An online brand needs a household robot that vacuums and mops hard floors and thin rugs, supplied with its charging dock, plug-in adapter and detachable water tank. The buyers live in flats, own pets or small children, and want the floor done while they are out. They empty the dust daily without turning the robot over, and clean hair off its brushes without a service visit.

It has to pass under sofas and between chair legs, follow walls closely, cross door strips, stop at stairs and return to its dock alone. It travels in a parcel, so shipping damage and returns cost more than a stronger part does. Returned robots are opened, repaired and sold again, so wearing parts must come out with ordinary tools or none.

The robot must take the brand's existing spare battery: 14.4 V, 2.6 Ah, 69 × 37.4 × 37.2 mm, 205 g. The adapter plugs into 230 V sockets with a flat two-pin plug to EN 50075.

| Need | Target or limit |
|---|---|
| Volume | 50,000 a year |
| Factory cost of the set | aim €70 |
| Width and length, sweeping bristles excluded | 375 mm at most |
| Height | 100 mm at most |
| Mass of the robot alone | 3 kg at most |
| Average draw; run time | 22 W; 1.5 h |
| Travel speed | 0.25 m/s at least |
| Suction at the blower, flow shut | 1,000 Pa at least |
| Dust; water | 0.35 l; 80 ml at least |
| Strip left unswept along a straight wall that the robot touches | 10 mm at most |
| Door strip to cross | 10 mm |
| Recharge from empty | 8 h at most |
| Voltage on anything that can be touched | 24 V DC at most |
| Drop in its parcel | 0.8 m |

# The design

The height limit decides how the robot finds its way. A laser turret of some 20 mm on an 82 mm body would break 100 mm, and it would take a large bite out of €70. I use wheel encoders and infrared sensors instead. The robot will clean in lanes and lose its place sooner than one with a laser. That stays open: the main board needs a gyro, which isn't in the model yet. Only the infrared receiver stands above the lid, at 90 mm.

**What has to share the floor**

The mop, main brush, wheels and battery all want the underside. If the main brush lies behind the axle, its opening of about 50 mm comes out of the mop's depth. I put the brush ahead of the axle, 22 mm in front of the body's centre, so the tank can run from the centre to the tail, 160 mm deep. Its straight front edge is 192 mm wide and passes between the tyres, whose inner faces are 209 mm apart.

The battery goes in front of the brush. Clearance of 13 mm, a 2 mm hatch and the pack reach about 52 mm, which leaves room for the main board at 57 mm, under a deck whose lower face is at 69 mm. The caster stands at the nose.

For the dust bin I weigh a drawer in the tail against a bin that lifts out under a lid. The drawer pushes the blower out of the tail and makes the air turn round the bin. With the bin in the middle, port, bin, filter, blower and vents follow each other toward the rear, and the user lifts the bin out level. The bin is stepped: shallow over the brush, deep behind it. The deep part gives about 75 cm² × 52 mm = 0.39 l and the shallow part 0.10 l. Filter and finger hollows take 0.05 l, so 0.44 l is left.

**Wheels that keep their grip**

At 2.5 kg the robot weighs 24.5 N. Each tyre carries about 8.7 N and the caster 7 N. If a rug drags with 15% of the weight, that is 3.7 N, or 0.06 N m at each tyre of 34 mm radius. A brushed 370 motor gives 2.5 mN m at 5,600 rpm. Three stages of 13 to 49 teeth make 53.5:1, so at 75% efficiency each wheel gets 0.10 N m. The motor could turn the wheels at 5,600 / 53.5 = 105 rpm; I hold them to 84 rpm, which is 0.30 m/s. A brushless motor would last longer, but the cost aim rules it out here. Only the blower, at 15,000 rpm, gets one.

Fixed axles would let one wheel hang on a door strip. I make the gear case itself the arm: it swings about the motor's axis, and the wheel sits 55.8 mm away. A 13 N tension spring acts 21 mm above the pivot and presses the tyre down with 13 × 21 / 55 = 5 N. That is less than the 8.7 N it carries, so on the floor the arm rests on its upper stop and the brush keeps its height. Over an edge the wheel drops 20 mm and presses a switch.

The hub wraps round the inner bush, so the tyre's middle overhangs that bush's middle by only 7.6 mm. With the whole robot on one wheel and a shock factor of 3, that is 75 × 7.6 = 570 N mm. The worst section is at the bush's outer end, where the axle steps down to 3.94 mm: 570 × 14.4 / 18.4 / 6.0 = 74 MPa. Even doubled for the step's notch, that is half the 300 MPa or so at which cold-headed C10 yields.

At the 0.35 N m peak the last gear mesh carries 24 N over 4 mm of face. With a form factor of 0.3 that is 24 / (4 × 0.6 × 0.3) = 33 MPa, which moulded acetal, yielding at about 65 MPa, takes briefly. The same compound gear serves five times, twice in each arm and once in the brush drive, from one mould.

**Brushes and hair**

The main brush needs about 1,000 rpm. A belt would need a tensioner and would slip when hair winds up, so I use gears: 49/13 × 30/13 = 8.7:1 from a 385 motor. An idler bridges the distance. At 9 mN m and 80% efficiency the roller gets 0.06 N m. It turns as the wheels do and throws dirt back against a rubber lip and up into the port. Two finger latches free the guard, and the roller then tilts out without tools.

Each side brush has a flat motor and two stages of 11 to 61 teeth, 30.8:1, and is held to 160 rpm. Its axis lies 90 mm out and 90 mm forward, and the bristles sweep a radius of 76 mm. One screw holds it.

**Touching things**

The front half of the body is a bumper with 4 mm of travel, pushed forward by two steel leaves. A plain slide would miss a knock from the side. I let two pegs rest in diamond-shaped windows with 35° flanks, so that 2.5 mm sideways also gives 2.5 × tan 35° = 1.75 mm backward. The optical switches trip at 1.2 mm.

The dock's contacts are sprung and press on the robot's pads with about 1.2 N. The pads are 14 mm wide and the contacts 5 mm, so the robot may stand 4.5 mm off to either side. The adapter's 19 V is the most that anyone can touch. The charger gives 0.5 A.

The tank has no pump. Water seeps through small holes into the cloth, and a 1.3 mm air hole in the plug sets the rate. Two rubber grips push into sockets under the robot. This is cheap, but the tank also drips while the robot stands still. Someone could slip on the puddle, so the tank misses what a robot that works alone needs: a shut-off that holds the water back whenever the wheels stop. Before release I have to work out where its valve sits, what drives it across the joint between robot and tank, and how it shuts when the battery runs out. It adds to the cost and has to be tested.

**Making and putting together**

At 50,000 a year, moulds pay for nearly every shaped piece. Shells, arms and frames are ABS: polystyrene is cheaper but cracks more easily in a dropped parcel. Lid and infrared windows are polycarbonate. Walls are mostly 1.6 to 2 mm with 0.6° of draft, and edges where mould halves shut are sloped. Motor pinions are nylon against acetal wheels. The axles, the caster's stem and the roller's pin are headed, leaves and contacts stamped, gaskets and cloth die-cut. Motors, blower, filter, sensors, bushes, gear pins and screws are bought.

Wheel arms, side drives and the brush unit are built aside and go into the chassis from above. Duct, blower, most sensors and board follow, then the closed top with eight screws from below. The bumper slides on from the front and its lower strip locks it in. Battery, roller, guard and side brushes go in last, from below, so they come out first in service. Leads run to the nearest edge of the board, with slack at the arms and loops for the plugs that must be joined before the top closes.

**Check against the brief**

- Width and length: met, 336 and 334 mm over the rubber buffer. Height: met, 90 mm.
- Mass: estimated at 2.5 kg, to be weighed.
- Average draw: 1.45 A × 14.4 V = 20.9 W by estimate, to be measured. Run time: to be tested. 37.4 Wh / 22 W = 1.7 h, but with every drive at its rating the robot draws 2.8 A and stops after 56 minutes.
- Speed: met, 0.30 m/s. Suction: met by the blower's 1,200 Pa rating.
- Dust: met, 0.44 l to the brim. Water: about 100 ml by estimate, to be checked by filling.
- Wall strip: met, 2 mm beside the robot. In a corner the bristles stop about 35 mm short.
- Door strip: missed from a standstill, to be tested at full speed, and the weakest point. Skids that end 7 mm up would leave the caster roller, of 12.5 mm radius, a step of about 7.5 mm. That needs 7 N × tan 66° = 16 N, while the tyres grip with about 0.6 × 17.4 = 10 N. I bring the skids down to 4 mm, and the caster's hollow in the dock's ramp runs on far enough to take them. They lift the nose by 6 mm and the roller by 6 × 120 / 142 = 5.1 mm. The step left is 4.9 mm and takes 7 N × tan 53° = 9.3 N, which only just stays under a grip reckoned with a guessed 0.6. The tyres still need a run-up: square against a 10 mm edge, a radius of 34 mm asks for a grip of tan 45° = 1. The treads, 1.4 mm deep now, must become lugs that hook over it. The roller's climb has to be tested, as have the skids' own up their 39° fronts, that of the tyres and the skids' drag on rugs.
- Stairs and return to the dock: to be tested. The front sensor looks down 32 mm ahead of the caster's roller, and braking with 10 N takes 2.5 × 0.30² / (2 × 10) = 0.011 m.
- Wearing parts: met. Filter and roller come out by hand, battery, side brushes and wheel arms with screwdriver and pliers. The felt wicks are welded into the tank and are changed with it.
- Recharge: 2.6 / 0.5 = 5.2 h plus the tapering end, to be tested.
- Touchable voltage: met, 19 V. Battery: the 38 × 37.5 mm bay fits, but its end ribs close to 69.0 mm, the pack's own length, and must be cut back; the brand must still name the pack's plug. Mains plug: part of the bought adapter, which is ordered with a plug to EN 50075.
- Parcel drop: to be tested. Several chassis walls and ribs have sharp roots, which must be rounded. The receiver stands 8 mm above the lid, so the packing, not drawn yet, has to bear on the top cover's ring and leave a pocket round the receiver.
- Cost: not costed; the set has to be priced before release. The brushed motors, shared gears and pumpless tank serve it.

Two more things need trying: the later gear stages run acetal on acetal, and pushing the tank home takes an estimated 33 N. The tank's shut-off is not in the model yet.

design.py (build123d, millimetres) builds the pieces and their assembly, and ends with product, the parts list, where each made piece names the folder of its shop programs. Its other words: bodies: what moves as one, the first standing still; joins: how the copies of a body hold; joints: a tree, each at 0 in the pose drawn; stops: copies that meet at the end of a range; couples: gears, screws, belts and cables; followers: pushed along until they touch; rolls: how it runs on the floor; springs: their two ends; cables: drawn only; order: each copy with the way it comes from, and how far; show: about six seconds of the product at work; along: threaded on before the wire is fixed; beside: lies by the product; limbs: a latch, tab or flap that bends as part of its piece; yearly: how many are made in a year; spec: the ratings, loads, sizes and flows of such a product; drives: what moves each axis. Part 1 of 5:

FILE: design.py
"""The nose points to -y; +x is the robot's left."""

from math import acos, asin, atan2, cos, degrees, dist, hypot, pi, radians, sin, sqrt, tan

from build123d import *


def polar(r, angle, centre=(0, 0)):
    return centre[0] + r * cos(radians(angle)), centre[1] + r * sin(radians(angle))


def bearing(a, b):
    return degrees(atan2(b[1] - a[1], b[0] - a[0]))


def both(*places):
    """Each place on the left, then on the right."""
    return [(side * x, y) for side in (1, -1) for x, y in places]


# Mouldings and their screws
WALL, THIN, DRAFT = 2, 1.6, 0.6
SHUT_OFF, GATE_ROOM = 4, 0.8  # the lean of an edge on which the mould's halves shut; the room for a gate's vestige
BOSS_D, PILOT, CLEAR, LEAST_PILOT_L = 5.6, 2.1, 3, 6.8  # for 2.6 thread-forming screws
BIG_BOSS_D, BIG_PILOT, BIG_CLEAR = 6.4, 2.3, 3.4  # for 2.9
SMALL_PILOT, SMALL_CLEAR = 1.75, 2.6  # for 2.2
TIGHT, SNUG, PLAY = 0.06, 0.02, 0.2  # on the diameter of moulded bores: pressed, round a thin pin in ABS, and running
LEAD_IN, PIP_D, PIP_AT = 0.4, 2, 6.2  # the chamfer at a bore's mouth; the pip that aims a sensor, ahead of its screw

# Body
BODY_R, TOP_Z, SEAM_Z = 165, 82, 67
RING_Z, STEP_Z, FLANGE_Z, STEP_R, RING_R, RIM_R = 81, 79.5, 74, 114, 140, 145.5
RIM = [(RIM_R, 80.5), (152, 80.5), (153, 79), (160.5, 77.5), (BODY_R - 0.1, 70), (BODY_R, SEAM_Z), (163, SEAM_Z), (162.9, 69.4), (159.3, 75.7), (151.8, 77.2), (151.4, 77.8), (RIM_R, 77.8)]
SPLIT_Y, SPLIT_GAP, SPLIT_ANGLE = -4.5, 9, 29  # the slanted gaps behind the bumper's ends
DECK_Z, DECK_R, DECK_T = 72, 156, 3
HULL = (0, 4)  # centre of the dished floor and the front wall
FLOOR_Z, LEDGE_Z, FLOOR_T, FLAT_R, CONE_R, NOSE_R = 13, 22, 3, 126, 141, 157
FLOOR_TOP, LEDGE_TOP, JOINT_Z = FLOOR_Z + FLOOR_T, LEDGE_Z + FLOOR_T, 42
SKIRT = [(159.5, DECK_Z), (162.7, SEAM_Z), (BODY_R - 0.4, SEAM_Z), (BODY_R + 0.05, LEDGE_TOP), (163.05, LEDGE_TOP), (162.6, 65), (160.6, 65), (158, DECK_Z - DECK_T)]
SKIRT_RIB, SKIRT_RIB_W = [(163.05, LEDGE_TOP), (164, LEDGE_TOP), (164, 65), (160.6, 65)], 1.5  # tapers inside each free end of the skirt
BODY_SCREWS = both((54, -118), (84, 14), (153, 32), (100, 112))
SHELL_SPRUE = (0, 45)  # the floor is sunk under the top shell's gate
COVER_SCREWS, COVER_SEAT, COVER_UNDER = [polar(127, a) for a in range(0, 360, 60)], DECK_Z - 2.2, 77
VENTS, VENT_Z, VENT_W, VENT_H = [(-88, 125), (-58, 144)], range(34, 59, 6), 26, 2.4  # each row's middle and inner end
EXHAUST, EXHAUST_Z = [(-40, 137), (-68, 120), (-125, 120), (-125, 170), (-40, 170)], 34.5  # the chamber between the blower and the vents
SWITCH_AT = Plane((BODY_R - 2, 17, 46), x_dir=(0, 0, 1), z_dir=(1, 0, 0))
SPEAKER, SPEAKER_D, SPEAKER_Z = (112, 78), 28, 28
TANK_SOCKETS, SOCKET_D, SOCKET_Z, MOP_SQUEEZE = both((71, 64.5)), 10.45, 17, 0.5  # the grips are a push fit

# Lid
LID_R, LID_GAP, CHORD_Y, LID_OPEN = 107.5, 0.5, -79.3, 98.5
LID_EDGE_Z, OVAL, OVAL_DEPTH, INLAY, INLAY_T = TOP_Z - 1.4, (97.5, 38.5), 0.3, (82, 25), 0.5
HINGE_Y, HINGE_Z, HINGE_X, HINGE_W, LUG_W, LUG_R = -74.3, 77.5, 52, 12, 6, 2.3
NAME_SCREWS = both((40, -85.5), (52, -85.5))  # the open lid leans on the nameplate
LATCH, LATCH_D, LATCH_Z = (0, 100), 8, 64
KEY_BOARD, KEY_BOARD_SIZE, KEY_BOARD_T = (0, -49), (120, 36), 1
KEY_LEAD, LINER_T = (12, -69), 1.2
KEYS = [(-50, -37), (-30, -37), (30, -37), (50, -37), (0, -61), (30, -58), (50, -58)]
KEY_LAMPS = [(x, y - 7.5 if y > KEY_BOARD[1] else y + 7.5) for x, y in KEYS[:5]]  # the four modes and the start key

# Bumper
BUMP_TRAVEL, STRIP_Z, FRAME_Z, BUFFER_Z, WINDOW_Z, BUFFER_T = 4, 14, 20, 24.5, 37, 2.5
FRAME_R, FRAME_IN, BUMPER_SCREW_R, BUMPER_BOSS_Z = BODY_R + 1.5, BODY_R - 1, 162.2, 28
BUMPER_SCREWS = both(*[polar(BUMPER_SCREW_R, a - 90) for a in (4, 30, 57, 86)])
LAP, LAP_R, LAP_KEY, KEY_IN = 2, 165.2, 5, 163.75  # frame, window and rim are bonded in laps, each with a key in the middle
PEGS, PEG_D, BUMP_SWAY, PEG_FLANK = both((149.5, -21)), 4, 2.5, 35  # each peg rests in a V, so that a push from the side moves the bumper back too
VANE_X, BUMP_TRIP, BUMP_STOP_Y = 70, 1.2, BUMP_TRAVEL + 0.2 - FRAME_IN
BUMP_BEAM_Y, BUMP_SWITCH_EAR, BUMP_SWITCH_GAP, BUMP_SWITCH_Z = -125, 11.5, 10, 29
LEAF_X, LEAF_Y, LEAF_Z, LEAF_T, LEAF_W = 18.5, -153, 29.2, 0.3, 7
LEAF_HOLE, LEAF_PILOT, LEAF_PRELOAD = 4, 7.2, 5
LEAF_RUN, LEAF_BENDS, LEAF_R = (9.5, 30.8, 4), (-2, 45), 2  # flats and bends from the root
RECEIVER, RECEIVER_D, LENS_Z, CAP_Z, CAP_TOP = (0, -154), 22, 83.5, 88, 90
CAP_SPIGOT_D = 17

# Sensors
CLIFF_R, CLIFF_ANGLES, CLIFF_SIZE, CLIFF_EAR, CLIFF_POCKET = 147, (-34, -90, -146), (18, 7, 14), 12.5, 8
EYE_R, EYE_ANGLES, EYE_Z, WALL_EYE = 145, (-55, -77, -103, -125), 44, (-113, -90)  # the fifth looks at the wall on the right
HOMING_X, HOMING_Y, DIVIDER_Y = 4.5, -136, (-151, -134.5)  # two receivers on the board, which a rib keeps to their own sides

# Wheels: three stages of 13 to 49 in the arm
MODULE, PINION_N, WHEEL_N, SHIFT, BACKLASH = 0.6, 13, 49, 0.3, 0.1
PINION_W, PINION_BORE = 3.7, 2.9  # a pinion stops on the end of its shaft
STAGE = MODULE * (PINION_N + WHEEL_N) / 2
ARM_L, ARM_X, ARM_W, ARM_R, ARM_NOSE_R = 3 * STAGE, 123, 15, 17.4, 14.6
TYRE_R, TYRE_W, HUB_R, TRACK, AXLE_Y, TREAD_N = 34, 17, 30, 226, 10, 24
AXLE_BUSH_D, COVER_BUSH_D, AXLE_PLAY = 5, 4, 0.06
AXLE_D, AXLE_END_D = AXLE_BUSH_D - AXLE_PLAY, COVER_BUSH_D - AXLE_PLAY
ARM_TILT = degrees(asin((JOINT_Z - TYRE_R) / ARM_L))
PIVOT_Y = AXLE_Y - ARM_L * cos(radians(ARM_TILT))
LAYER, FACE, COMPOUND_W, PIN_D = (2, 6, 10), 3.3, 8, 2  # where the three meshes lie in the case
GEAR_PIN_Z, SIDE_PIN_Z, BRUSH_PIN_Z = (-1, 1.5), -1.4, -0.3  # the floors of the pins' blind holes
STOP_AT, STOP_D, TRUNNION_D, SLEEVE_D = 26, 8, 8, 27.1
ARM_DROP = degrees(asin((JOINT_Z - LEDGE_TOP - STOP_D / 2) / STOP_AT)) - ARM_TILT
ARM_SCREWS = [(s * STAGE, t * 16) for s in (1.5, 2.5) for t in (1, -1)]
ARM_DOWEL, ARM_DOWEL_D, DOWEL_PLAY = (ARM_L + STAGE, 0), 2.4, 0.14  # lines the cover's bush up with the arm's
WELL_X, WELL_Y, WHEEL_FRAME_TOP = (102.5, 142), (-60.5, 47), DECK_Z - DECK_T - 0.2  # the deck closes the wells
WHEEL_FRAME_SCREWS, WHEEL_FRAME_WAYS = [(108, -66), (116, 52.5), (147.5, -32), (147.5, -9.5)], (90, 270, 180, 180)  # two flank the upper stop; each ear's way to its wall
EAR_T, EAR_REACH, SPIGOT_D, SPIGOT_H = 3, 4.5, 4.6, 1.2
SPRING_X, SPRING_Z, SPRING_D, SPRING_WIRE, SPRING_COILS = 136, 63, 6.5, 0.8, 62  # 13 N with its initial tension, which is 5 N at a tyre that carries 8.7
SPRING_FREE, SPRING_L, SPRING_FROM = 60, 86, PIVOT_Y + 2  # inside the hooks
EYE_HOLE, EYE_T, EYE_NOSE = 2.3, 2.5, (2.2, 3.6)  # the lugs that it is hooked into
FIN, FIN_TOP = (-4, -1.6), 22.5  # on top of the arm's pivot: it presses the drop switch in the last 1.5 mm of the wheel's 20
DROP_SIZE, DROP_HOLES, DROP_PLUNGER, DROP_TRAVEL = (5.8, 12.8, 6.5), [(-3.25, 5), (3.25, 5)], 2.9, 1.5  # it changes over at 0.8 and bottoms at 2.1
DROP_X, DROP_FACE, DROP_SHELF = 110.5, PIVOT_Y + 7.7, (57, 59)
DROP_SCREWS = [(DROP_X + x, DROP_FACE + y) for x, y in DROP_HOLES]
DROP_LEAD = (-24, 66.5)  # where its wires leave the well
WHEEL_MOTOR_D, WHEEL_MOTOR_L, WHEEL_MOTOR_SCREWS = 24.4, 30.8, [(0, 8.5), (0, -8.5)]  # size 370

# Caster
CASTER, CASTER_R, CASTER_TOP, CASTER_BOSS_TOP, STEM_D = (0, -116), 18, 32, 46, 4
ROLLER_R, ROLLER_W, TRAIL, ROLLER_PIN_D, FORK_WAIST = 12.5, 14, 5.5, 3, 21
SKID_X, SKID_T, SKID = 12, 2.4, [(-145, 14), (-133, 4), (-131.8, 4)]  # lift the nose on to a sill that passes under the bumper

# Side brushes: two stages of 11 to 61
SIDE_BRUSH, TUFT_R, TUFT_ANGLES = (90, -90), 76, (2 * 360 / 61, 60)
TUFT_Z, TUFT_DROOP = 10.9, 12  # the arms slope down from this height on the axis, and the floor bends the bristles by 6
SIDE_MODULE, SIDE_PINION_N, SIDE_WHEEL_N, SIDE_COMPOUND_W, SIDE_FACE = 0.5, 11, 61, 7, 3
SIDE_STAGE = SIDE_MODULE * (SIDE_PINION_N + SIDE_WHEEL_N) / 2
SIDE_CASE_Z, SIDE_CASE_H, SIDE_CASE_R, SIDE_SHAFT_D, SIDE_HEX = 26, 10, 18, 8, 6
SIDE_SCREWS = [(-5, 20.5), (-5, -20.5), (39.5, 0)]  # about the brush, x toward the middle
SIDE_MOTOR_D, SIDE_MOTOR_L, SIDE_MOTOR_SCREWS = 32, 19.5, [(0, 9), (0, -9)]  # size 500

# Main brush: 13 to 49, then 13 through an idler to 30; gears and pins are greased
BRUSH_Y, BRUSH_Z, BRUSH_R, BRUSH_HALF, TUNNEL_R = -22, 20, 21, 70, 22  # the bristles reach 1 into the floor
TUBE_D, TUBE_BORE, TUBE_HALF = 22, 12, 65
BRISTLE_D, BRISTLE_DEPTH, BRISTLE_ROWS, BRISTLE_N, BRISTLE_PITCH, BRISTLE_TWIST = 3, 3.5, 4, 15, 8.2, 5  # staggered rows of tufts, each a V that sweeps toward the middle
GUARD_Z, HOUSING_Z, HOUSING_PART_Z, BRUSH_N, SQUARE, ROLLER_TILT = 5.5, 7.5, 21, 30, 4.2, 12
HOUSING_SCREWS = [(55, -50.5), (55, 6.5), (-55, 6.5)]
GUARD_X, GUARD_SNAP_X, GUARD_SNAP_W = (-85, BRUSH_HALF + 5), 30, 15.5  # two tongues in front and two finger latches behind
SLOPE_FRONT, SLOPE_END, SLOPE = -56, -17, 25  # floor and guard form one ramp for sills; its end is measured from the roller's axis
TONGUE_Y, GUARD_LATCH_Y, GUARD_LATCH_T, GUARD_LATCH_TOP, GUARD_BARB = -30.1, (24.7, 30.2), 1.3, 24, 0.8  # from the roller's axis
PORT_X, PORT_Y, PORT_Z = 32, (-17, -3), 46
BRUSH_MOTOR, BRUSH_CASE_H = (18, 34.5), 10.5  # ahead of and above the roller's axis
BRUSH_BUSH_D, BRUSH_BUSH_L, BRUSH_BUSH_BOSS, BRUSH_COVER_SEAT = 10, 4, 13.4, 3  # the output gear runs between two bushes, one in the case and one in the cover
BRUSH_COMPOUND = (BRUSH_MOTOR[0], BRUSH_MOTOR[1] - STAGE)
BRUSH_PIN_ROOM, BRUSH_PIN_FLOOR, BRUSH_PIN_BOSS = 14.1, 0.7, 4  # bosses behind the case and the cover take the ends of the compound gear's pin
BRUSH_RELIEF_D, BRUSH_RELIEF_L = BRUSH_PIN_BOSS + 2 * PLAY, BRUSH_PIN_FLOOR - BRUSH_PIN_Z + PLAY
IDLER_OUT, IDLER_IN, SPAN = MODULE * BRUSH_N, MODULE * (BRUSH_N + PINION_N) / 2, hypot(*BRUSH_COMPOUND)
IDLER = polar(IDLER_OUT, bearing((0, 0), BRUSH_COMPOUND) + degrees(acos((IDLER_OUT**2 + SPAN**2 - IDLER_IN**2) / (2 * IDLER_OUT * SPAN))))
BRUSH_CASE_BOLTS, BRUSH_COVER_SCREW, BOSS_L, BRUSH_SEAT_D = [(33, 4.5), (-18, 19.5)], (1, 35), 7.5, 13.8
BRUSH_MOTOR_D, BRUSH_MOTOR_L, BRUSH_MOTOR_SCREWS = 27.7, 37.8, [(8, 0), (-8, 0)]  # size 385

# Bin and air way
BIN_X, BIN_FRONT, BIN_STEP_Y, BIN_REAR, BIN_FLAT_X, BIN_CORNER_Y = 68, -21, 14, 80.5, 42, 48
BIN_Z, BIN_STEP_Z, BIN_TOP, BIN_GAP = 19, 48, 74, 0.8
BIN_RIM, LID_GASKET_T, LID_GASKET_W, COLLAR_TOP, FLAP_T, FLAP_OPEN = 73, 1.5, 3.2, 55, 0.5, 60
BIN_HINGE_Y, BIN_HINGE_Z, BIN_HINGE_X, BIN_OPEN, BIN_LIFT = -25.5, 75, 45, 277.9, 300  # for emptying, the lid swings right round against the bin's front
CATCH_Z, CATCH_OPEN, CATCH_LIP = 63, 6, 4
OUTLET_X, OUTLET_Z, FILTER_SIZE, FILTER_Y = 28, (28, 54), (64, 39, 12), 76.5
FILTER_KEY, FILTER_TAB = (1.6, 2), 11  # ribs on the clean side let it in one way only
FILTER_GUIDE_Z, FILTER_GAP, FILTER_WEDGE_W = BIN_Z + 1, 0.1, 1.5  # the foot of the bin's guides, the frame's gap to them there, and the wedges that bridge it
DUCT_Y, DUCT_Z, DUCT_TOP, PLENUM_TOP, DUCT_SCREWS = (82.8, 95), 26, 33, 58, both((20, 103))
FAN, FAN_R, FAN_Z, FAN_H, FAN_INLET_D = (0, 126), 29.5, 35.2, 18, 24
FAN_EARS = [polar(36, a) for a in (50, 200, 340)]

# Battery, main board and charging pads
BAY_X, BAY_Y, BAY_TOP, CELL_D, CELL_L = 37, (-95, -57), 52.5, 18, 65  # four 18650 cells
CONNECTOR, CONNECTOR_Z, CONNECTOR_SIZE = (46, -63), 37, (4.4, 10)  # in a pocket of the bay, behind the hatch
HATCH_X, HATCH_TOP, HATCH_SCREWS = 53, 17.5, both((43, -76))
BOARD_X, BOARD_Y, BOARD_CORNER_Y, BOARD_Z, BOARD_T = 66, (-139, -59), -127, 57, 1.6
BOARD_SCREWS, BOARD_POST_HOLE = [(0, -131), (58, -64), (-58, -64)], 9
SOCKET_H = 2.4  # where a lead enters its plug, over the board
SOCKETS = {  # the middle of each socket's mouth, and the way it faces
    "left wheel": (BOARD_X, -78, 0), "left side brush": (BOARD_X, -92, 0), "left sensors": (BOARD_X, -104, 0),
    "right wheel": (-BOARD_X, -78, 180), "right side brush": (-BOARD_X, -92, 180), "right sensors": (-BOARD_X, -104, 180),
    "main brush": (-20, BOARD_Y[1], 90), "keys": (-8, BOARD_Y[1], 90), "fan": (6, BOARD_Y[1], 90), "speaker": (18, BOARD_Y[1], 90), "switch": (28, BOARD_Y[1], 90), "battery": (44, BOARD_Y[1], 90),
    "pads": (17, -137.5, -90), "receiver": (29, -136, -90), "front sensors": (-17, -137.5, -90),
}
CONTACT_X = 30
PAD_Y, PAD_Z, PAD_W, PAD_T, PAD_BOSS_TOP = -116, 10, 14, 0.38, 21.5
PAD_RUN, PAD_BENDS, PAD_SCREW_Y = (8, 16, FLOOR_Z - PAD_Z - 4 * PAD_T, 8.5), (90, 90, -90), -102  # lip, face, leg and foot
PAD_HOLE = PAD_SCREW_Y - PAD_Y + PAD_RUN[1] / 2 + 2 * PAD_T

# Dock, about the middle between its contacts
DOCK_AT = Location((333, 18, 0), (0, 0, 11))
DOCK_FRONT, DOCK_NOSE_X, DOCK_FLARE, TOWER_FRONT, TOWER_REAR, TOWER_FRONT_R, TOWER_REAR_R = -20, 52, 21, 53, 108, 200, 185
DOCK_Z, RAMP_Z, DOCK_SEAM, DOCK_TOP, DOCK_DRAFT, DOCK_WALL = 0.5, (6, 11.5), 43, 96, 1.8, 2.8
HOLLOW_R, HOLLOW_Y, HOLLOW_LIP, HOLLOW_FLAT_Y, DOCK_LAMP = 19, 16, 1.4, -2, (20, 80)  # the hollow takes the caster and the skids ahead of it
SEAT_Z, SEAT_W, SEAT_Y, SEAT_TAIL_Z, DOCK_COVE, DOCK_EDGE_R = 9.5, 14.4, (-15, 12.5, 41), 10.5, 3, 1.5
PLUNGER_SIZE, PLUNGER_Z, PLUNGER_TOP, PLUNGER_TRAVEL, DOCK_SPRING_D = (9, 20), 5, 13.2, 2.5, 4.5  # the bumper passes over them; docked, the caster lifts the nose by 2.4 and the pads press them in by 1.1
RAMP_ANGLE, RAMP_L = 20, 8  # the plunger's nose, which the pads ride over
PLUNGER_LUG, PLUNGER_LUG_Z = (1.2, 5), 6.4
JACK_AT = Plane((-84.7, 67, 18), x_dir=(*polar(1, 270 + DOCK_FLARE), 0), z_dir=(*polar(1, 180 + DOCK_FLARE), 0))
JACK_WALL = 3.2
DOCK_TOWERS, DOCK_TOWER_TOP, SOLE_SCREWS = both((60, 72)), 84, both((42, 60), (42, 90))
DOCK_FEET, FOOT_D, FOOT_H = both((46, -4), (72, 76)), 10, 1.5
DOCK_BOARD, DOCK_BOARD_SIZE, DOCK_BOARD_Z, DOCK_BOARD_SCREWS = (0, 80), (64, 36), 76, both((27, 80))
DOCK_SOCKETS = {"supply": (-6, 93), "contacts": (6, 93)}  # under the board
BEAMS, BEAM_SLIT, BEAM_MASK = [(-8, -3, -25), (0, 3.5, 0), (8, -3, 25)], 1.2, (12, -20.5)  # each emitter's place on the board and its aim

# Tank, about the middle of its straight edge
TANK_AT = Location((355, -187, 0), (0, 0, -6))
TANK_R, TANK_EDGE = 160, [(96, 0), (97, 55), (124, 76), (127, 165)]
TANK_STEPS, TANK_RIM_R, TANK_LEDGE_R, TANK_RIM_END = (0, -11), 151, 138, 83  # the centre of the two steps' arcs, their radii, and where the higher one ends
CLOTH_T, PLATE_Z, TANK_FLAT_Z, TANK_LEDGE_Z, TANK_TOP, TANK_WALL = 1.5, 3, 6, 11, 20.5, 1.5
TANK_POSTS, TANK_POST_D, GRIP_D, GRIP_TOP, GRIP_LIP, GRIP_FLUTES = both((71, 60.5)), 6, 11, 13.5, 1.2, 12
TANK_PAD_END, TANK_PAD_R, TANK_PAD_Z = (62, 72), 8.5, 7.5  # these pads seat on the mouths of the robot's sockets
SOCKET_MOUTH = TANK_PAD_Z - MOP_SQUEEZE
GRIP_NECK, COINS, COIN_D, COIN_T = 4.6, both((80, 16), (70, 112)), 19, 0.6
DISC, DISC_D, FILLER, FILLER_D = (0, 79), 75, (0, 149.5), 12
WICK = [(18, 18, 5), (75, 18, 5), (75, 36, 5), (58, 36, 4), (58, 45, 4), (61, 50, 3), (54, 62, 4), (43, 62, 4), (36, 50, 8), (36, 36, 4), (18, 36, 5)]
LOBE = [(15, 15, 7), (80, 15, 7), (80, 40, 7), (62, 40, 2), (62, 44.5, 2), (85, 46, 20), (96, 80, 20), (96, 134, 3), (42, 134, 3), (42, 69, 30), (31.5, 52, 10), (31.5, 40, 3), (15, 40, 7)]
WICK_PEGS, WICK_PEG = [(30, 27.5), (65, 27.5)], (12, 7)
SEEP_HOLES = both((47.5, 27.5), (50, 50))

# Adapter
ADAPTER_AT, ADAPTER_SIZE = Location((236, 7, 0), (0, 0, -23)), (62, 34, 23)
FERRITE_AT = Location((183, 9, 6), (90, 0, 6))

ADD, CUT, KEEP = Mode.ADD, Mode.SUBTRACT, Mode.INTERSECT
SIDES = (1, -1)
ORIGIN = [(0, 0)]


# Sketches
def rect(x0, x1, y0, y1, r=0):
    with BuildSketch() as s:
        with Locations(((x0 + x1) / 2, (y0 + y1) / 2)):
            Rectangle(abs(x1 - x0), abs(y1 - y0))
        if r:
            fillet(s.vertices(), r)
    return s.sketch


def pads(w, h, places=ORIGIN, r=0):
    with BuildSketch() as s:
        with Locations(*places):
            RectangleRounded(w, h, r) if r else Rectangle(w, h)
    return s.sketch


def discs(d, places=ORIGIN):
    with BuildSketch() as s:
        with Locations(*places):
            Circle(d / 2)
    return s.sketch


def ring(outer, inner, places=ORIGIN):
    return discs(outer, places) - discs(inner, places)


def slots(length, width, places=ORIGIN, angle=0):
    with BuildSketch() as s:
        with Locations(*places):
            SlotOverall(length, width, rotation=angle)
    return s.sketch


def outline(points, r=0):
    with BuildSketch() as s:
        Polygon(*points, align=None)
        if r:
            fillet(s.vertices(), r)
    return s.sketch


def blended(corners):
    """An outline whose corners (x, y, r) each have their own radius."""
    with BuildSketch() as s:
        Polygon(*[corner[:2] for corner in corners], align=None)
        for x, y, r in corners:
            fillet(s.vertices().sort_by_distance((x, y, 0))[0], r)
    return s.sketch


def symmetric(points, r=0):
    """An outline from its half at +x."""
    return outline([*points, *[(-x, y) for x, y in reversed(points)]], r)


def pair(sketch):
    """A sketch and its mirror image across x = 0."""
    with BuildSketch() as s:
        add(sketch)
        mirror(about=Plane.YZ)
    return s.sketch


def grown(sketch, by):
    with BuildSketch() as s:
        add(sketch)
        offset(amount=by)
    return s.sketch


def eased(sketch, r):
    """The sketch with no outer corner sharper than r."""
    return grown(grown(sketch, -r), r)


def rounded(sketch, *corners):
    """Rounds the corners of a symmetric sketch that lie nearest to each (x, y, radius)."""
    with BuildSketch() as s:
        add(sketch)
        for x, y, r in corners:
            fillet([s.vertices().sort_by_distance((side * x, y, 0))[0] for side in SIDES], r)
    return s.sketch


def wrap(*circles):
    """The outline that a band takes round circles (x, y, r), listed anticlockwise."""
    nexts = circles[1:] + circles[:1]
    normals = [bearing(a, b) - degrees(acos((a[2] - b[2]) / dist(a[:2], b[:2]))) for a, b in zip(circles, nexts)]
    with BuildSketch() as s:
        with BuildLine():
            for k, (a, b) in enumerate(zip(circles, nexts)):
                CenterArc(a[:2], a[2], normals[k - 1], (normals[k] - normals[k - 1]) % 360)
                Line(polar(a[2], normals[k], a), polar(b[2], normals[k], b))
        make_face()
    return s.sketch


def hexagon(flats):
    return outline([polar(flats / sqrt(3), a) for a in range(0, 360, 60)])


def teeth(module, n, shift=0):
    """An involute spur gear of 20 degrees with a tooth on +x."""
    pitch, pressure = module * n / 2, radians(20)
    base, tip, root = pitch * cos(pressure), pitch + module * (1 + shift), pitch - module * (1.25 - shift)
    start = base if base > root else root
    thick = module * (pi / 2 + 2 * shift * tan(pressure)) - BACKLASH / 2

    def half(r):
        roll = acos(min(base / r, 1))
        return degrees(thick / (2 * pitch) + tan(pressure) - pressure - tan(roll) + roll)

    flank = [start, (2 * start + tip) / 3, tip]
    with BuildLine() as tooth:
        for way in SIDES:
            ThreePointArc(*[polar(r, way * half(r)) for r in flank])
            if start > root:
                Line(polar(root, way * half(start)), polar(start, way * half(start)))
        Line(polar(tip, -half(tip)), polar(tip, half(tip)))
        Line(polar(root, half(start)), polar(root, 360 / n - half(start)))
    with BuildSketch() as s:
        make_face([edge.rotate(Axis.Z, 360 * k / n) for k in range(n) for edge in tooth.edges()])
    return s.sketch


def strip_path(run, bends, radius, t):
    """The side view of a bent strip: flats and bends in turn, from the origin along +x; its thickness lies to the left."""
    faces, at, heading = [], (0, 0), 0
    for flat, bend in zip(run, (*bends, 0)):
        end = polar(flat, heading, at)
        faces.append(outline([at, end, polar(t, heading + 90, end), polar(t, heading + 90, at)]))
        if bend:
            arm = radius + t if bend > 0 else -radius
            centre = polar(arm, heading + 90, end)
            fan = [centre, *[polar(3 * arm, heading - 90 + bend * k / 2, centre) for k in range(3)]]
            faces.append(ring(2 * (radius + t), 2 * radius, [centre]) & outline(fan))
            heading += bend
            at = polar(arm, heading - 90, centre)
    return faces[0] + faces[1:]


def behind(y):
    """All that lies behind a cut across the body whose ends slant back."""
    return symmetric([(RIM_R, y), (200, y + (200 - RIM_R) * tan(radians(SPLIT_ANGLE))), (200, 200)])


def ahead(y):
    return pads(380, 380) - behind(y)


# Features
def prism(sketch, z0, z1, mode=ADD, lean=DRAFT, plane=Plane.XY):
    """Extrudes a sketch from z0 to z1. It has its drawn size at z0 and narrows by lean toward z1."""
    way = plane.z_dir * (1 if z1 > z0 else -1)
    start = plane.offset(z0)
    solids = extrude(start * sketch, abs(z1 - z0), dir=way, mode=Mode.PRIVATE).solids()
    if lean:
        flanks = [[f for f in s.faces() if abs(f.normal_at().dot(way)) < 0.5] for s in solids]
        solids = [s.draft(f, Plane(start.origin, z_dir=way), lean) for s, f in zip(solids, flanks)]
    add(solids, mode=mode)


def slab(sketch, z0, z1, mode=ADD, plane=Plane.XY):
    """An extrusion without draft: short walls, teeth, seats and bought parts."""
    prism(sketch, z0, z1, mode, 0, plane)


def stand(sketch, top, foot, mode=ADD):
    """An extrusion that has its drawn size at its free end and widens toward its foot."""
    prism(sketch, top, foot, mode, -DRAFT)


def cup(sketch, z0, z1, r, mode=ADD, lean=DRAFT):
    """A prism whose edge at z1 is rounded: the outside of a shell, or its room."""
    with BuildPart() as p:
        prism(sketch, z0, z1, lean=lean)
        fillet(p.edges().group_by(Axis.Z)[-1 if z1 > z0 else 0], r)
    add(p.part, mode=mode)


def level_edges(builder, z):
    return builder.edges().filter_by(lambda e: all(abs((e @ t).Z - z) < 0.01 for t in (0, 0.5, 1)))


def roots(builder, z, places=None, d=0):
    """The inside corners at a height; with places, only those round bosses of about that diameter."""
    return [e for e in level_edges(builder, z) if (not places or min(dist(tuple(e @ 0.5)[:2], at) for at in places) < d / 2 + 0.5) and e.is_interior]


def bore(d, z0, z1, places=ORIGIN, plane=Plane.XY):
    slab(discs(d, places), z0, z1, CUT, plane)


def cored(d, mouth, end, places=ORIGIN):
    """A hole over a tapered core pin, of size d at its mouth."""
    prism(discs(d, places), mouth, end, CUT, 0.55)


def turned(profile, centre=(0, 0), mode=ADD):
    """Revolves (r, z) points about an upright axis."""
    section = Plane((*centre, 0), x_dir=(0, 1, 0), z_dir=(1, 0, 0)) * outline(profile)
    revolve(section, Axis((*centre, 0), (0, 0, 1)), mode=mode)


def lead_in(d, mouth, way, places=ORIGIN, size=LEAD_IN):
    """Chamfers the mouth of an upright bore that runs up (1) or down (-1) from it."""
    for at in places:
        turned([(0, mouth), (d / 2 + size, mouth), (d / 2 - size, mouth + 2 * way * size), (0, mouth + 2 * way * size)], at, CUT)


def mirrored(part, plane=Plane.YZ):
    with BuildPart() as other:
        add(part)
        mirror(about=plane, mode=Mode.REPLACE)
    return other.part


ALONG_X = Plane.YZ  # sketches in (y, z), extruded along x
ALONG_Y = Plane.XZ  # sketches in (x, z), extruded along -y
SIDE_POSTS = both(*[(SIDE_BRUSH[0] - x, SIDE_BRUSH[1] + y) for x, y in SIDE_SCREWS])
FAN_POSTS = [(FAN[0] + x, FAN[1] + y) for x, y in FAN_EARS]
EYE_PLACES = [*[Location((*polar(EYE_R, a, HULL), EYE_Z), (0, 0, a + 90)) for a in EYE_ANGLES], Location((*WALL_EYE, EYE_Z), (0, 0, -90))]
BUMP_PLACES = [Pos(s * VANE_X, BUMP_BEAM_Y + BUMP_SWITCH_EAR, BUMP_SWITCH_Z) for s in SIDES]
EYE_POSTS, BUMP_POSTS = ([tuple(place.position)[:2] for place in places] for places in (EYE_PLACES, BUMP_PLACES))
EAR_PLACES = [Location((*at, 0), (0, 0, way)) for at, way in zip(WHEEL_FRAME_SCREWS, WHEEL_FRAME_WAYS)]
PAD_POSTS = both((CONTACT_X, PAD_SCREW_Y))
CLIFF_PLACES = [Location((*polar(CLIFF_R, a, HULL), 0), (0, 0, a + 90)) for a in CLIFF_ANGLES]
CLIFF_POSTS = [polar(-CLIFF_EAR, a + 90, polar(CLIFF_R, a, HULL)) for a in CLIFF_ANGLES]
STOP_Y, STOP_Z = PIVOT_Y + STOP_AT * cos(radians(ARM_TILT)), JOINT_Z - STOP_AT * sin(radians(ARM_TILT))
STOP_SLOT = (PIVOT_Y + STOP_AT * cos(radians(ARM_TILT + ARM_DROP)) - STOP_D / 2 - 0.7, STOP_Y + STOP_D / 2 + 0.9)
SIDE_POST_Z = SIDE_CASE_Z + SIDE_CASE_H - WALL


# Chassis
def floor_profile(rise, top):
    """The dished floor, raised by rise, filled up to top."""
    shift = 0.3 * rise
    return [(0, FLOOR_Z + rise), (FLAT_R - shift, FLOOR_Z + rise), (CONE_R - shift, LEDGE_Z + rise), (175, LEDGE_Z + rise), (175, top), (0, top)]


def slope_z(y):
    """The height of the ramp ahead of the roller, at y from its axis."""
    return GUARD_Z + (SLOPE_END - y) * tan(radians(SLOPE))


MOUTH_Y = TUNNEL_R + WALL + 0.4  # the floor's opening ahead of the roller's axis; behind it the guard's edge takes 2 more


def dish(rise, top):
    """The floor's face with the plinth that carries the charging pads, and the ramp ahead of the brush guard."""
    slope = outline([(BRUSH_Y + y, slope_z(y) + rise) for y in (SLOPE_FRONT - BRUSH_Y - 1, 0.2 - MOUTH_Y)] + [(BRUSH_Y - MOUTH_Y + 0.7, FLOOR_Z + rise + 1)])
    with BuildPart() as p:
        turned(floor_profile(rise, top), HULL)
        prism(rect(-42 + rise, 42 - rise, -128.5 + rise, -98, 5 - rise), FLOOR_Z + rise, LEDGE_Z + rise + 0.5, lean=-5)
        with BuildPart():
            slab(slope, -100, 100, plane=ALONG_X)
            prism(rect(GUARD_X[0] + rise, GUARD_X[1] - rise, -70, 0), FLOOR_Z + rise + 2, 0, KEEP, 5)
    return p.part


def exhaust_wall(by=0):
    return grown(outline(EXHAUST, 4), -by - 0.1) - grown(outline(EXHAUST, 4), by - WALL - 0.1)


def peg_window(x, y):
    """A diamond: its front V centres a peg of the bumper, and its flanks turn a push from the side into travel backward."""
    rise, end = BUMP_SWAY * tan(radians(PEG_FLANK)), BUMP_TRAVEL + 0.1
    return Pos(x, y) * wrap(*[(u, v, PEG_D / 2) for u, v in ((0, 0), (BUMP_SWAY, rise), (BUMP_SWAY, end - rise), (0, end), (-BUMP_SWAY, end - rise), (-BUMP_SWAY, rise))])


def wheel_well(by=0):
    (x0, x1), (y0, y1) = WELL_X, WELL_Y
    return wrap((x0 + 0.5 - by / 4, y0 + 0.5, 0.5 + by), (x1 - 4, y0 + 4, 4 + by), (x1 - 4, y1 - 4, 4 + by), (x0 + 0.5 - by / 4, y1 - 0.5, 0.5 + by))


def duct_plan(by=0):
    y0, y1 = DUCT_Y
    return rect(-33 - by, 33 + by, y0 - by, y1 + by, 2.6 + by) + wrap((0, y1 + 12, 15 + by), (*FAN, 15 + by)) + rect(-15 - by, 15 + by, y1 - 4, y1 + 12)


def wheel_wells(mode=ADD):
    stand(pair(wheel_well()), JOINT_Z, FLOOR_Z - 1, mode)


def saddles(s, mode=ADD):
    """The bearings of a wheel arm, half in the chassis and half in the wheel frame."""
    slab(discs(SLEEVE_D + PLAY, [(PIVOT_Y, JOINT_Z)]), s * (WELL_X[0] - 4), s * (WELL_X[0] + 1), mode, ALONG_X)
    slab(discs(TRUNNION_D + PLAY, [(PIVOT_Y, JOINT_Z)]), s * (WELL_X[1] - 1), s * (WELL_X[1] + 3), mode, ALONG_X)


def stop_slots(mode=ADD):
    (y0, y1), flare = STOP_SLOT, (JOINT_Z + 1 - LEDGE_TOP) * tan(radians(SHUT_OFF))
    for s in SIDES:
        slab(outline([(y0, LEDGE_TOP), (y1, LEDGE_TOP), (y1 + flare, JOINT_Z + 1), (y0 - flare, JOINT_Z + 1)]), s * (WELL_X[1] - 1), s * (WELL_X[1] + 3), mode, ALONG_X)


def connector_pocket(by=0):
    x, y = CONNECTOR
    return rect(BAY_X - 4, x + 5 + by, y - 6 - by, y + 6 + by, 0.5 + by)


def battery_bay(mode=ADD):
    stand(rect(-BAY_X, BAY_X, *BAY_Y, 2), BAY_TOP, FLOOR_Z - 1, mode)
    stand(connector_pocket(), CONNECTOR_Z, FLOOR_Z - 1, mode)


def brush_opening():
    """About the roller's axis, with a notch for each tongue and latch of the guard."""
    front, rear = TONGUE_Y - 0.1, GUARD_LATCH_Y[1] + GUARD_LATCH_T + 0.2
    return rect(GUARD_X[0] - 2, GUARD_X[1], -MOUTH_Y, MOUTH_Y + 2, 1.5) + pads(GUARD_SNAP_W + 0.6, rear - front, both((GUARD_SNAP_X, (front + rear) / 2)))


def make_chassis():
    with BuildPart() as floor:
        add(dish(0, LEDGE_TOP + 1))
        add(dish(FLOOR_T, LEDGE_TOP + 2), mode=CUT)
        slab(discs(2 * NOSE_R, [HULL]) + (discs(2 * BODY_R) & behind(SPLIT_Y)) + pads(16, 14, [(x, y + 1) for x, y in PEGS], 2), 0, 30, KEEP)
    foot = FLOOR_Z + 0.5
    with BuildPart() as p:
        stand(pair(wheel_well(WALL)), JOINT_Z, foot)
        slab(pair(wheel_well(3 * WALL)), foot, FLOOR_TOP)
        fillet(roots(p, FLOOR_TOP), FLOOR_T / 2)
        stand(discs(2 * CASTER_R + 6, [CASTER]), CASTER_TOP + 3, foot)
        stand(discs(9, [CASTER]), CASTER_BOSS_TOP, CASTER_TOP)
        stand(rect(-BAY_X - WALL, BAY_X + WALL, BAY_Y[0] - WALL, BAY_Y[1] + WALL, 4), BAY_TOP + WALL, foot)
        stand(rect(-HATCH_X - WALL, HATCH_X + WALL, BAY_Y[0] - 2.3, BAY_Y[1] + 2.3, 4), HATCH_TOP + WALL, foot)
        stand(connector_pocket(WALL), CONNECTOR_Z + WALL, foot)
        stand(duct_plan() - duct_plan(-WALL), DUCT_Z, foot)
        stand(ring(SPEAKER_D + 3.6, SPEAKER_D - 2.4, [SPEAKER]), SPEAKER_Z + 2.5, foot)
        stand(discs(10, BODY_SCREWS), JOINT_Z, foot)
        stand(discs(GRIP_D + 3.4, TANK_SOCKETS), SOCKET_Z + WALL, foot)
        stand(exhaust_wall() & discs(2 * 160.9), EXHAUST_Z, foot)
        for place in EAR_PLACES:
            stand(pair(place * wrap((0, 0, BIG_BOSS_D / 2), (EAR_REACH - 2.5, 0, BIG_BOSS_D / 2))), JOINT_Z, foot)
        bosses = [(BOARD_SCREWS, BOARD_Z), (SIDE_POSTS, SIDE_POST_Z), (FAN_POSTS, FAN_Z), (EYE_POSTS, EYE_Z), (CLIFF_POSTS, LEDGE_TOP + CLIFF_POCKET), (BUMP_POSTS, BUMP_SWITCH_Z), (HOUSING_SCREWS, HOUSING_PART_Z), (DUCT_SCREWS, DUCT_Z)]
        for places, top in [*bosses, (HATCH_SCREWS, HATCH_TOP + 9), (PAD_POSTS, PAD_BOSS_TOP)]:
            stand(discs(BOSS_D, places), top, foot)
        for place in EYE_PLACES + BUMP_PLACES:  # a rib from each sensor's post carries its pip
            top = place.position.Z
            stand(Pos(0, 0, -top) * place * wrap((0, -1, 1.2), (0, -PIP_AT, 1.2)), top, foot)
            slab(Pos(0, 0, -top) * place * discs(PIP_D, [(0, -PIP_AT)]), top, top + 1.5)
        stand(pair(rect(BAY_X + 1, HATCH_SCREWS[0][0], -78.6, -73.4)), HATCH_TOP + 8.5, foot)
        stand(pair(rect(77, 78.2, 19, 52) + rect(40, 98, 91, 92.2) + rect(77, 101, 38, 39.2)), FLOOR_TOP + 5, foot)  # ribs
        add(dish(1, 70), mode=KEEP)
        add(floor.part)

        # front wall, sensor pockets, leaf seats and the lip that locates the top shell
        prism(ring(2 * NOSE_R - 0.4, 2 * NOSE_R - 4.4, [HULL]) & rect(-112, 112, -170, 0), LEDGE_TOP, JOINT_Z)
        prism(pads(BUMP_SWITCH_GAP - 2, 16, both((VANE_X, -137))), LEDGE_TOP, JOINT_Z + 1, CUT, -DRAFT)
        w, d, h = CLIFF_SIZE
        for place in CLIFF_PLACES:
            prism(place * (pads(w + 3.2, d + 3.2, r=1.5) - pads(w + PLAY, d + PLAY)), LEDGE_TOP, LEDGE_TOP + CLIFF_POCKET)
            slab(place * pads(w - 3, d - 2.4), LEDGE_Z - 1, LEDGE_TOP, CUT)
        slab(rect(-6, 6, BUMP_STOP_Y, LEAF_Y + 1.5, 1), LEDGE_Z, LEDGE_TOP)  # takes the bumper's knocks
        slab(pads(9, 3, both((LEAF_X, LEAF_Y + 1.5))), LEDGE_Z, LEAF_Z + 4)
        prism(pads(4.6, 6.5, both((LEAF_X, LEAF_Y + 5))), LEDGE_TOP, LEAF_Z + 2.5)
        bore(SMALL_PILOT, -LEAF_Y + 1, -LEAF_Y - LEAF_PILOT, both((LEAF_X, LEAF_Z)), ALONG_Y)
        slab(ring(2 * 162.7, 2 * 161.1) & behind(SPLIT_Y + 6), LEDGE_TOP, LEDGE_TOP + 2.5)

        # wheel wells with their saddles, the slot for the stop peg, and the spigots that locate the frames
        slab(discs(SPIGOT_D, both(*WHEEL_FRAME_SCREWS[::2])), JOINT_Z, JOINT_Z + SPIGOT_H)
        wheel_wells(CUT)
        for s in SIDES:
            saddles(s, CUT)
        stop_slots(CUT)

        # skids, pockets and openings of the underside
        with BuildPart():
            stand(pads(SKID_T, SKID[-1][0] - SKID[0][0], both((SKID_X, (SKID[0][0] + SKID[-1][0]) / 2))), SKID[-1][1], LEDGE_Z + 0.5)
            slab(outline([(SKID[0][0] - 1, 24), (SKID[0][0] - 1, SKID[0][1] + 0.5), *SKID[1:], (-120, SKID[-1][1]), (-120, 24)]), -20, 20, KEEP, ALONG_X)
        stand(discs(2 * CASTER_R + 2, [CASTER]), CASTER_TOP + 1, FLOOR_Z - 1, CUT)
        slab(discs(9, [CASTER]), CASTER_TOP, CASTER_TOP + 2)
        cored(STEM_D + 2 * PLAY, CASTER_TOP, CASTER_BOSS_TOP, [CASTER])
        lead_in(STEM_D + 2 * PLAY, CASTER_TOP, 1, [CASTER])
        battery_bay(CUT)
        stand(rect(-HATCH_X, HATCH_X, BAY_Y[0] - 0.5, BAY_Y[1] + 0.5, 2), HATCH_TOP, FLOOR_Z - 1, CUT)
        stand(pair(rect(HATCH_X - 1, HATCH_X - 0.3 + GATE_ROOM, HATCH_SCREWS[0][1] - 2.5, HATCH_SCREWS[0][1] + 2.5)), HATCH_TOP, FLOOR_Z - 1, CUT)  # room for the hatch's gate, either way round
        stand(pair(rect(CELL_L / 2 + 2.3, BAY_X + 1, -71.4, -70) + rect(CELL_L / 2 + 2.3, BAY_X + 1, -79.6, -78.2)), HATCH_TOP + 5, BAY_TOP + 1)  # hold the battery endways
        slab(pads(CONNECTOR_SIZE[0] + PLAY, CONNECTOR_SIZE[1] + PLAY, [CONNECTOR]), CONNECTOR_Z, CONNECTOR_Z + WALL, CUT)
        slab(Pos(0, BRUSH_Y) * brush_opening(), GUARD_Z, FLOOR_TOP + 1, CUT)
        slab(pads(PAD_W + 1, PAD_RUN[1] + 0.4, both((CONTACT_X, PAD_Y))), FLOOR_Z, PAD_Z + PAD_T)  # backs each charging pad
        slab(pads(PAD_W - 3, PAD_RUN[1] - 3.6, both((CONTACT_X, PAD_Y)), 1), FLOOR_Z, FLOOR_TOP + 1, CUT)
        slab(pads(PAD_W + 0.4, 1.2, both((CONTACT_X, PAD_Y - PAD_RUN[1] / 2 - 0.8))), FLOOR_Z - 1, FLOOR_TOP + 1, CUT)  # its lip passes inside, to the wire
        bore(12.4, FLOOR_Z, LEDGE_TOP, both(SIDE_BRUSH))
        bore(9, FLOOR_TOP - 0.8, FLOOR_TOP, [SHELL_SPRUE])
        slab(pair(peg_window(*PEGS[0])), LEDGE_Z - 1, LEDGE_TOP + 1, CUT)
        stand(discs(GRIP_D + 3.4, TANK_SOCKETS), SOCKET_MOUTH, foot)
        stand(discs(SOCKET_D, TANK_SOCKETS), SOCKET_Z, SOCKET_MOUTH, CUT)
        lead_in(SOCKET_D + 0.2, SOCKET_MOUTH, 1, TANK_SOCKETS)
        bore(SPEAKER_D + 0.2, SPEAKER_Z, SPEAKER_Z + 3, [SPEAKER])
        bore(2.5, FLOOR_Z, LEDGE_TOP + 1, [SPEAKER, *[polar(8, a, SPEAKER) for a in range(0, 360, 45)]])

        # screw holes
        stand(discs(6.4, BODY_SCREWS), JOINT_Z - WALL, FLOOR_Z - 1, CUT)
        bore(BIG_CLEAR, JOINT_Z - WALL, JOINT_Z, BODY_SCREWS)
        cored(BIG_PILOT, JOINT_Z + SPIGOT_H, JOINT_Z - 10, both(*WHEEL_FRAME_SCREWS))
        stand(discs(3, both(*WHEEL_FRAME_SCREWS)), JOINT_Z - 12, FLOOR_Z - 1, CUT)
        cored(PILOT, FLOOR_Z, PAD_BOSS_TOP - 1.5, PAD_POSTS)
        for places, top in bosses:
            cored(PILOT, top, min(top - LEAST_PILOT_L, max(top - 12, FLOOR_Z + 1.2 if top < 27 else LEDGE_Z + 1.2)), places)
        cored(PILOT, HATCH_TOP, HATCH_TOP + 7.5, HATCH_SCREWS)
    return p.part


def make_battery_hatch():
    plan = rect(-HATCH_X + 0.3, HATCH_X - 0.3, BAY_Y[0] - 0.2, BAY_Y[1] + 0.2, 2)
    with BuildPart() as p:
        prism(plan, HATCH_TOP, FLOOR_Z)
        slab(rect(-BAY_X - 0.5, BAY_X + 0.5, BAY_Y[0] + 0.9, BAY_Y[1] - 0.9, 1), HATCH_TOP, FLOOR_Z + WALL, CUT)
        slab(pair(rect(BAY_X + 2, HATCH_X - 1.9, BAY_Y[0] + 1.4, -81) + rect(BAY_X + 2, HATCH_X - 1.9, -71, BAY_Y[1] - 1.4) + rect(HATCH_SCREWS[0][0] + 4.6, HATCH_X - 1.9, -82, -70)), HATCH_TOP, FLOOR_Z + WALL, CUT)
        bore(5.6, FLOOR_Z, HATCH_TOP - WALL, HATCH_SCREWS)
        bore(CLEAR, FLOOR_Z, HATCH_TOP, HATCH_SCREWS)
    return p.part


def make_charging_pad():
    with BuildPart() as p:
        slab(strip_path(PAD_RUN, PAD_BENDS, PAD_T, PAD_T), -PAD_W / 2, PAD_W / 2)
        bore(CLEAR, 0, PAD_RUN[0], [(PAD_HOLE, 0)], ALONG_X)
    return p.part


# Top
def bin_plan(by=0, front=BIN_FRONT):
    r = 5
    half = [(BIN_X - r, front + r), (BIN_X - r, BIN_CORNER_Y - 2), (BIN_FLAT_X - 2, BIN_REAR - r)]
    return wrap(*[(x, y, r + by) for x, y in half], *[(-x, y, r + by) for x, y in reversed(half)])


def tub(by, top, mode=ADD, r=0):
    """The bin's stepped shape grown by a wall or a gap; r rounds its floors."""
    lean = (BIN_TOP - top) * tan(radians(DRAFT))
    for front, floor in ((BIN_FRONT, BIN_STEP_Z), (BIN_STEP_Y, BIN_Z)):
        plan = bin_plan(by - lean, front)
        cup(plan, top, floor - by, r, mode) if r else prism(plan, top, floor - by, mode)


def outlet_way(mode=ADD):
    prism(rect(-34, 34, BIN_REAR + 0.5, BIN_REAR + 6), PLENUM_TOP + 1, FLOOR_Z, mode, -SHUT_OFF)


def catch_way(mode=ADD):
    prism(rect(-9, 9, BIN_REAR - 2, BIN_REAR + 8), DECK_Z, PLENUM_TOP, mode, SHUT_OFF)


def vents(reach, mode=ADD):
    for x, y in VENTS:
        slab(slots(VENT_W, VENT_H, [(x, z) for z in VENT_Z]), -y, -reach, mode, ALONG_Y)


def switch_seat(reach, mode=ADD):
    slab(pads(15.4, 10.9), 0, reach, mode, SWITCH_AT)
    slab(pads(13.7, 8.7), 0, -4, mode, SWITCH_AT)

def make_top_shell():
    under = DECK_Z - DECK_T
    with BuildPart() as p:
        turned([(0, DECK_Z), *SKIRT, (0, under)])
        fillet(level_edges(p, under), DECK_T / 2)
        with BuildPart():
            turned(SKIRT_RIB)
            prism(ahead(SPLIT_Y + SKIRT_RIB_W), LEDGE_TOP - 1, DECK_Z, KEEP, -DRAFT)
        prism(ahead(SPLIT_Y) - discs(2 * DECK_R, [HULL]), DECK_Z + 1, LEDGE_TOP - 1, CUT)
        stand(discs(BIG_BOSS_D, BODY_SCREWS), JOINT_Z, under)
        stand(discs(LATCH_D + 3.2, [LATCH]), LATCH_Z, under)
        fillet(roots(p, under, [at for at in BODY_SCREWS if hypot(*at) < 152] + [LATCH], LATCH_D + 3.2), DECK_T / 4)
        stand(rect(-0.7, 0.7, *DIVIDER_Y), BOARD_Z + BOARD_T + 0.6, under)
        slab(pads(TYRE_W + 3, 36, both((TRACK / 2, AXLE_Y)), 3) + pads(17, 36, [SOCKETS["battery"][:2]], 3), under, under + 1.4, CUT)  # room for grit in the treads, and for the battery's plug

        # the exhaust chamber, which takes in the blower's nozzle
        with BuildPart() as chamber:
            stand(exhaust_wall(0.3), EXHAUST_Z + 0.2, under + 0.5)
            slab(grown(outline(EXHAUST, 4), WALL), under, under + 0.5)
            fillet(roots(chamber, under), WALL / 2)
            turned([(0, 30), (163.6, 30), (163.4, 66), (161.8, 66), (159.5, under + 1), (0, under + 1)], mode=KEEP)
            stand(rect(-50, -30, FAN[1] + FAN_R - 16.4, 170), FAN_Z + FAN_H + 0.4, EXHAUST_Z, CUT)

        # bin well with the suction port below and the outlet behind
        with BuildPart() as well:
            tub(BIN_GAP + WALL, under)
            fillet(roots(well, BIN_STEP_Z - BIN_GAP - WALL), WALL / 2)
            slab(bin_plan(BIN_GAP + 2 * WALL), under, DECK_Z)
            fillet(roots(well, under), WALL / 2)
        tub(BIN_GAP, DECK_Z, CUT, WALL / 2)
        slab(rect(-PORT_X - 5.5, PORT_X + 5.5, PORT_Y[0] - 4.3, PORT_Y[1] + 4.5), PORT_Z - 1, BIN_STEP_Z, CUT)
        outlet_way(CUT)
        catch_way(CUT)
        slab(pads(LUG_W + 2, 6, both((BIN_HINGE_X + LUG_W / 2, BIN_FRONT - 2))), BIN_RIM - 2.4, DECK_Z, CUT)  # the bin's hinge lugs
        slab(pads(4, 4, both((40, 30), (40, 60))), BIN_Z - BIN_GAP, BIN_Z)  # the bin's feet
        stand(pair(rect(39, 41, BIN_STEP_Y - 1.5, BIN_STEP_Y + 0.2)), BIN_STEP_Z - 3, BIN_Z - 1)  # ribs that hold the bin against the outlet gasket

        # hinge lugs
        for s in SIDES:
            lug = wrap((HINGE_Y, HINGE_Z, LUG_R), (HINGE_Y - 0.1, DECK_Z - 0.5, LUG_R + 0.1), (HINGE_Y + 2, DECK_Z - 0.5, LUG_R + 0.1)) & rect(-100, 0, DECK_Z - 1, 90)
            slab(lug, s * HINGE_X, s * (HINGE_X + HINGE_W), plane=ALONG_X)
            bore(PIN_D - SNUG, s * HINGE_X, s * (HINGE_X + HINGE_W), [(HINGE_Y, HINGE_Z)], ALONG_X)

        # exhaust vents, main switch, cable ways and screw holes
        stand(rect(161.65, BODY_R, 10, 24) & discs(2 * 163.6), 35, 66)  # a flat panel for the switch
        vents(BODY_R, CUT)
        switch_seat(3, CUT)
        slab(slots(12, 6, [KEY_LEAD]) + pads(8, 14, [(6, -151)], 2), under, DECK_Z, CUT)
        cored(LATCH_D + 0.3, DECK_Z, LATCH_Z, [LATCH])
        cored(BIG_PILOT, JOINT_Z, JOINT_Z + 10, BODY_SCREWS)
        stand(discs(3.4, BODY_SCREWS), JOINT_Z + 11.5, DECK_Z + 1, CUT)
        bore(5.6, under, COVER_SEAT, COVER_SCREWS + NAME_SCREWS)
        bore(CLEAR, under, DECK_Z, COVER_SCREWS + NAME_SCREWS)
    return p.part


def make_top_cover():
    inner = LID_R + LID_GAP
    with BuildPart() as rim:
        turned([(RING_R - 1, 79), (RIM_R - 0.3, 79), *RIM[:-3], (151.8, COVER_UNDER), (RING_R - 1, COVER_UNDER)])
        fillet(level_edges(rim, RIM[8][1]), WALL)  # under the shoulder
        prism(behind(SPLIT_Y), SEAM_Z - 1, TOP_Z, KEEP)
    with BuildPart() as p:
        turned([(inner, DECK_Z), (inner + 0.1, STEP_Z), (STEP_R, STEP_Z), (STEP_R + 0.3, RING_Z), (RING_R, RING_Z), (RING_R + 0.3, 79), (RING_R + 0.4, 76), (149, 76), (149, FLANGE_Z), (RING_R - 1.6, FLANGE_Z), (RING_R - 1.8, RING_Z - 2.8), (STEP_R + 2, RING_Z - 2.8), (STEP_R + 1.6, STEP_Z - 2.6), (inner + 2, STEP_Z - 2.6), (inner + 1.65, DECK_Z)])
        fillet(level_edges(p, STEP_Z - 2.6).sort_by(SortBy.RADIUS)[:1] + level_edges(p, RING_Z - 2.8), WALL / 2)
        prism(behind(SPLIT_Y) - discs(2 * RING_R + 0.6), COVER_UNDER, FLANGE_Z - 1, CUT, -SHUT_OFF)
        add(rim.part)
        prism(slots(RECEIVER_D + 1 + 2 * BUMP_SWAY, RECEIVER_D + 1, [(RECEIVER[0], RECEIVER[1] + BUMP_TRAVEL - 0.7)]), 76, TOP_Z, CUT, -DRAFT)  # the receiver's turret comes to rest here
        slab(pads(14, 14, [(2, -149)], 3), 73, 77, CUT)
        prism(pair(rect(70, 80.5, CHORD_Y, HINGE_Y + 2.5)), DECK_Z + 0.5, TOP_Z, CUT, -DRAFT)  # the lid's corners swing here
        stand(discs(BOSS_D, COVER_SCREWS), DECK_Z, RING_Z - 2)
        fillet(roots(p, RING_Z - 2.8, COVER_SCREWS, BOSS_D), WALL / 4)
        cored(PILOT, DECK_Z, RING_Z - 1.8, COVER_SCREWS)
    return p.part


def make_nameplate():
    def segment(by):
        return rounded(discs(2 * (LID_R + by)) & rect(-120, 120, -120, CHORD_Y + by), (80, CHORD_Y, 1.5))

    with BuildPart() as p:
        stand(segment(-0.1), TOP_Z - 0.5, DECK_Z)
        fillet(p.edges().group_by(Axis.Z)[-1], 0.6)
        relief = outline([(CHORD_Y, TOP_Z - 5), (CHORD_Y, TOP_Z), (CHORD_Y - 0.5, TOP_Z)])
        slab(relief, LUG_W - HINGE_X, HINGE_X - LUG_W, CUT, ALONG_X)  # so that the open lid bears only at its hinges
        stand(segment(-1.9), TOP_Z - 0.5 - WALL, DECK_Z - 1, CUT)
        fillet(roots(p, TOP_Z - 0.5 - WALL), WALL / 2)
        stand(discs(BOSS_D, NAME_SCREWS), DECK_Z, TOP_Z - WALL)
        stand(pads(1.1, 60, NAME_SCREWS) & segment(-1), DECK_Z, TOP_Z - WALL)  # ribs tie the bosses to both walls
        cored(PILOT, DECK_Z, TOP_Z - 2.5, NAME_SCREWS)
    return p.part


def liner_plan(by=0):
    w, d = KEY_BOARD_SIZE
    return pads(w + 5 + 2 * by, d + 5 + 2 * by, [KEY_BOARD], 3 + by)


def make_lid():
    under, nose = TOP_Z - WALL, TOP_Z - HINGE_Z
    with BuildPart() as p:
        turned([(0, TOP_Z), (LID_R - 2, TOP_Z), (LID_R - 0.6, TOP_Z - 0.4), (LID_R, LID_EDGE_Z), (LID_R, under - 1), (LID_R - 1.6, under - 1), (LID_R - 1.8, under), (0, under)])
        relieved = outline([(HINGE_Y, under), (HINGE_Y, 90), polar(2 * nose, 170, (HINGE_Y, under))])
        slab(rect(-120, HINGE_Y, 70, 90) - (discs(2 * nose, [(HINGE_Y, HINGE_Z)]) & relieved), -120, 120, CUT, ALONG_X)
        slab(slots(*OVAL), TOP_Z - OVAL_DEPTH, TOP_Z, CUT)
        slab(slots(INLAY[0] + 0.6, INLAY[1] + 0.6), TOP_Z - OVAL_DEPTH - INLAY_T, TOP_Z, CUT)
        lug = wrap((HINGE_Y, HINGE_Z, LUG_R), (HINGE_Y + 1, under + 0.5, LUG_R + 1.05)) & rect(-100, 0, 70, under + 0.5)
        for s in SIDES:
            for x in (HINGE_X - 0.3 - LUG_W, HINGE_X + 0.3 + HINGE_W):  # a fork round the top shell's lug
                slab(lug, s * x, s * (x + LUG_W), plane=ALONG_X)
                bore(PIN_D + PLAY, s * x, s * (x + LUG_W), [(HINGE_Y, HINGE_Z)], ALONG_X)
        slab(rect(-HINGE_X + LUG_W, HINGE_X - LUG_W, HINGE_Y, HINGE_Y + 4.2), under, under - 1.4)  # spreads the open lid's load from the forks to the liner
        bore(4, under, TOP_Z - 1.1, KEY_LAMPS)  # the lamps glow through the thinned, smoked wall
        slab(liner_plan(1.2) - liner_plan(0.1) - pads(10, 8, [(KEY_BOARD_SIZE[0] / 2, KEY_BOARD[1])]), under, under - 1)  # locates the liner, with a gap at its gate
        slab(ring(11, 8.2, [LATCH]), under, under - 1)  # seat of the latch's strike
        slab(ring(2 * 93.1, 2 * 92) & rect(-100, 100, -20, 100), under, under - 2.5)  # stiffening rib
    return p.part


def key_lead_way(mode=ADD):
    prism(pads(11, 9, [(KEY_LEAD[0], KEY_LEAD[1] + 2.5)]), TOP_Z - WALL - KEY_BOARD_T, DECK_Z, mode, -SHUT_OFF)  # the ribbon's plug passes through it


def make_lid_liner():
    top = TOP_Z - WALL
    with BuildPart() as p:
        cup(liner_plan(), top, DECK_Z + 1, 1.5 * LINER_T)
        cup(liner_plan(-LINER_T), top, DECK_Z + 1 + LINER_T, LINER_T / 2, CUT)
        key_lead_way(CUT)
    return p.part


def make_lid_inlay():
    with BuildPart() as p:
        slab(slots(*INLAY), 0, INLAY_T)
    return p.part


# Bumper
def bumper_arc(z0, z1, lean=DRAFT):
    prism(ahead(SPLIT_Y - SPLIT_GAP), z0, z1, KEEP, lean)
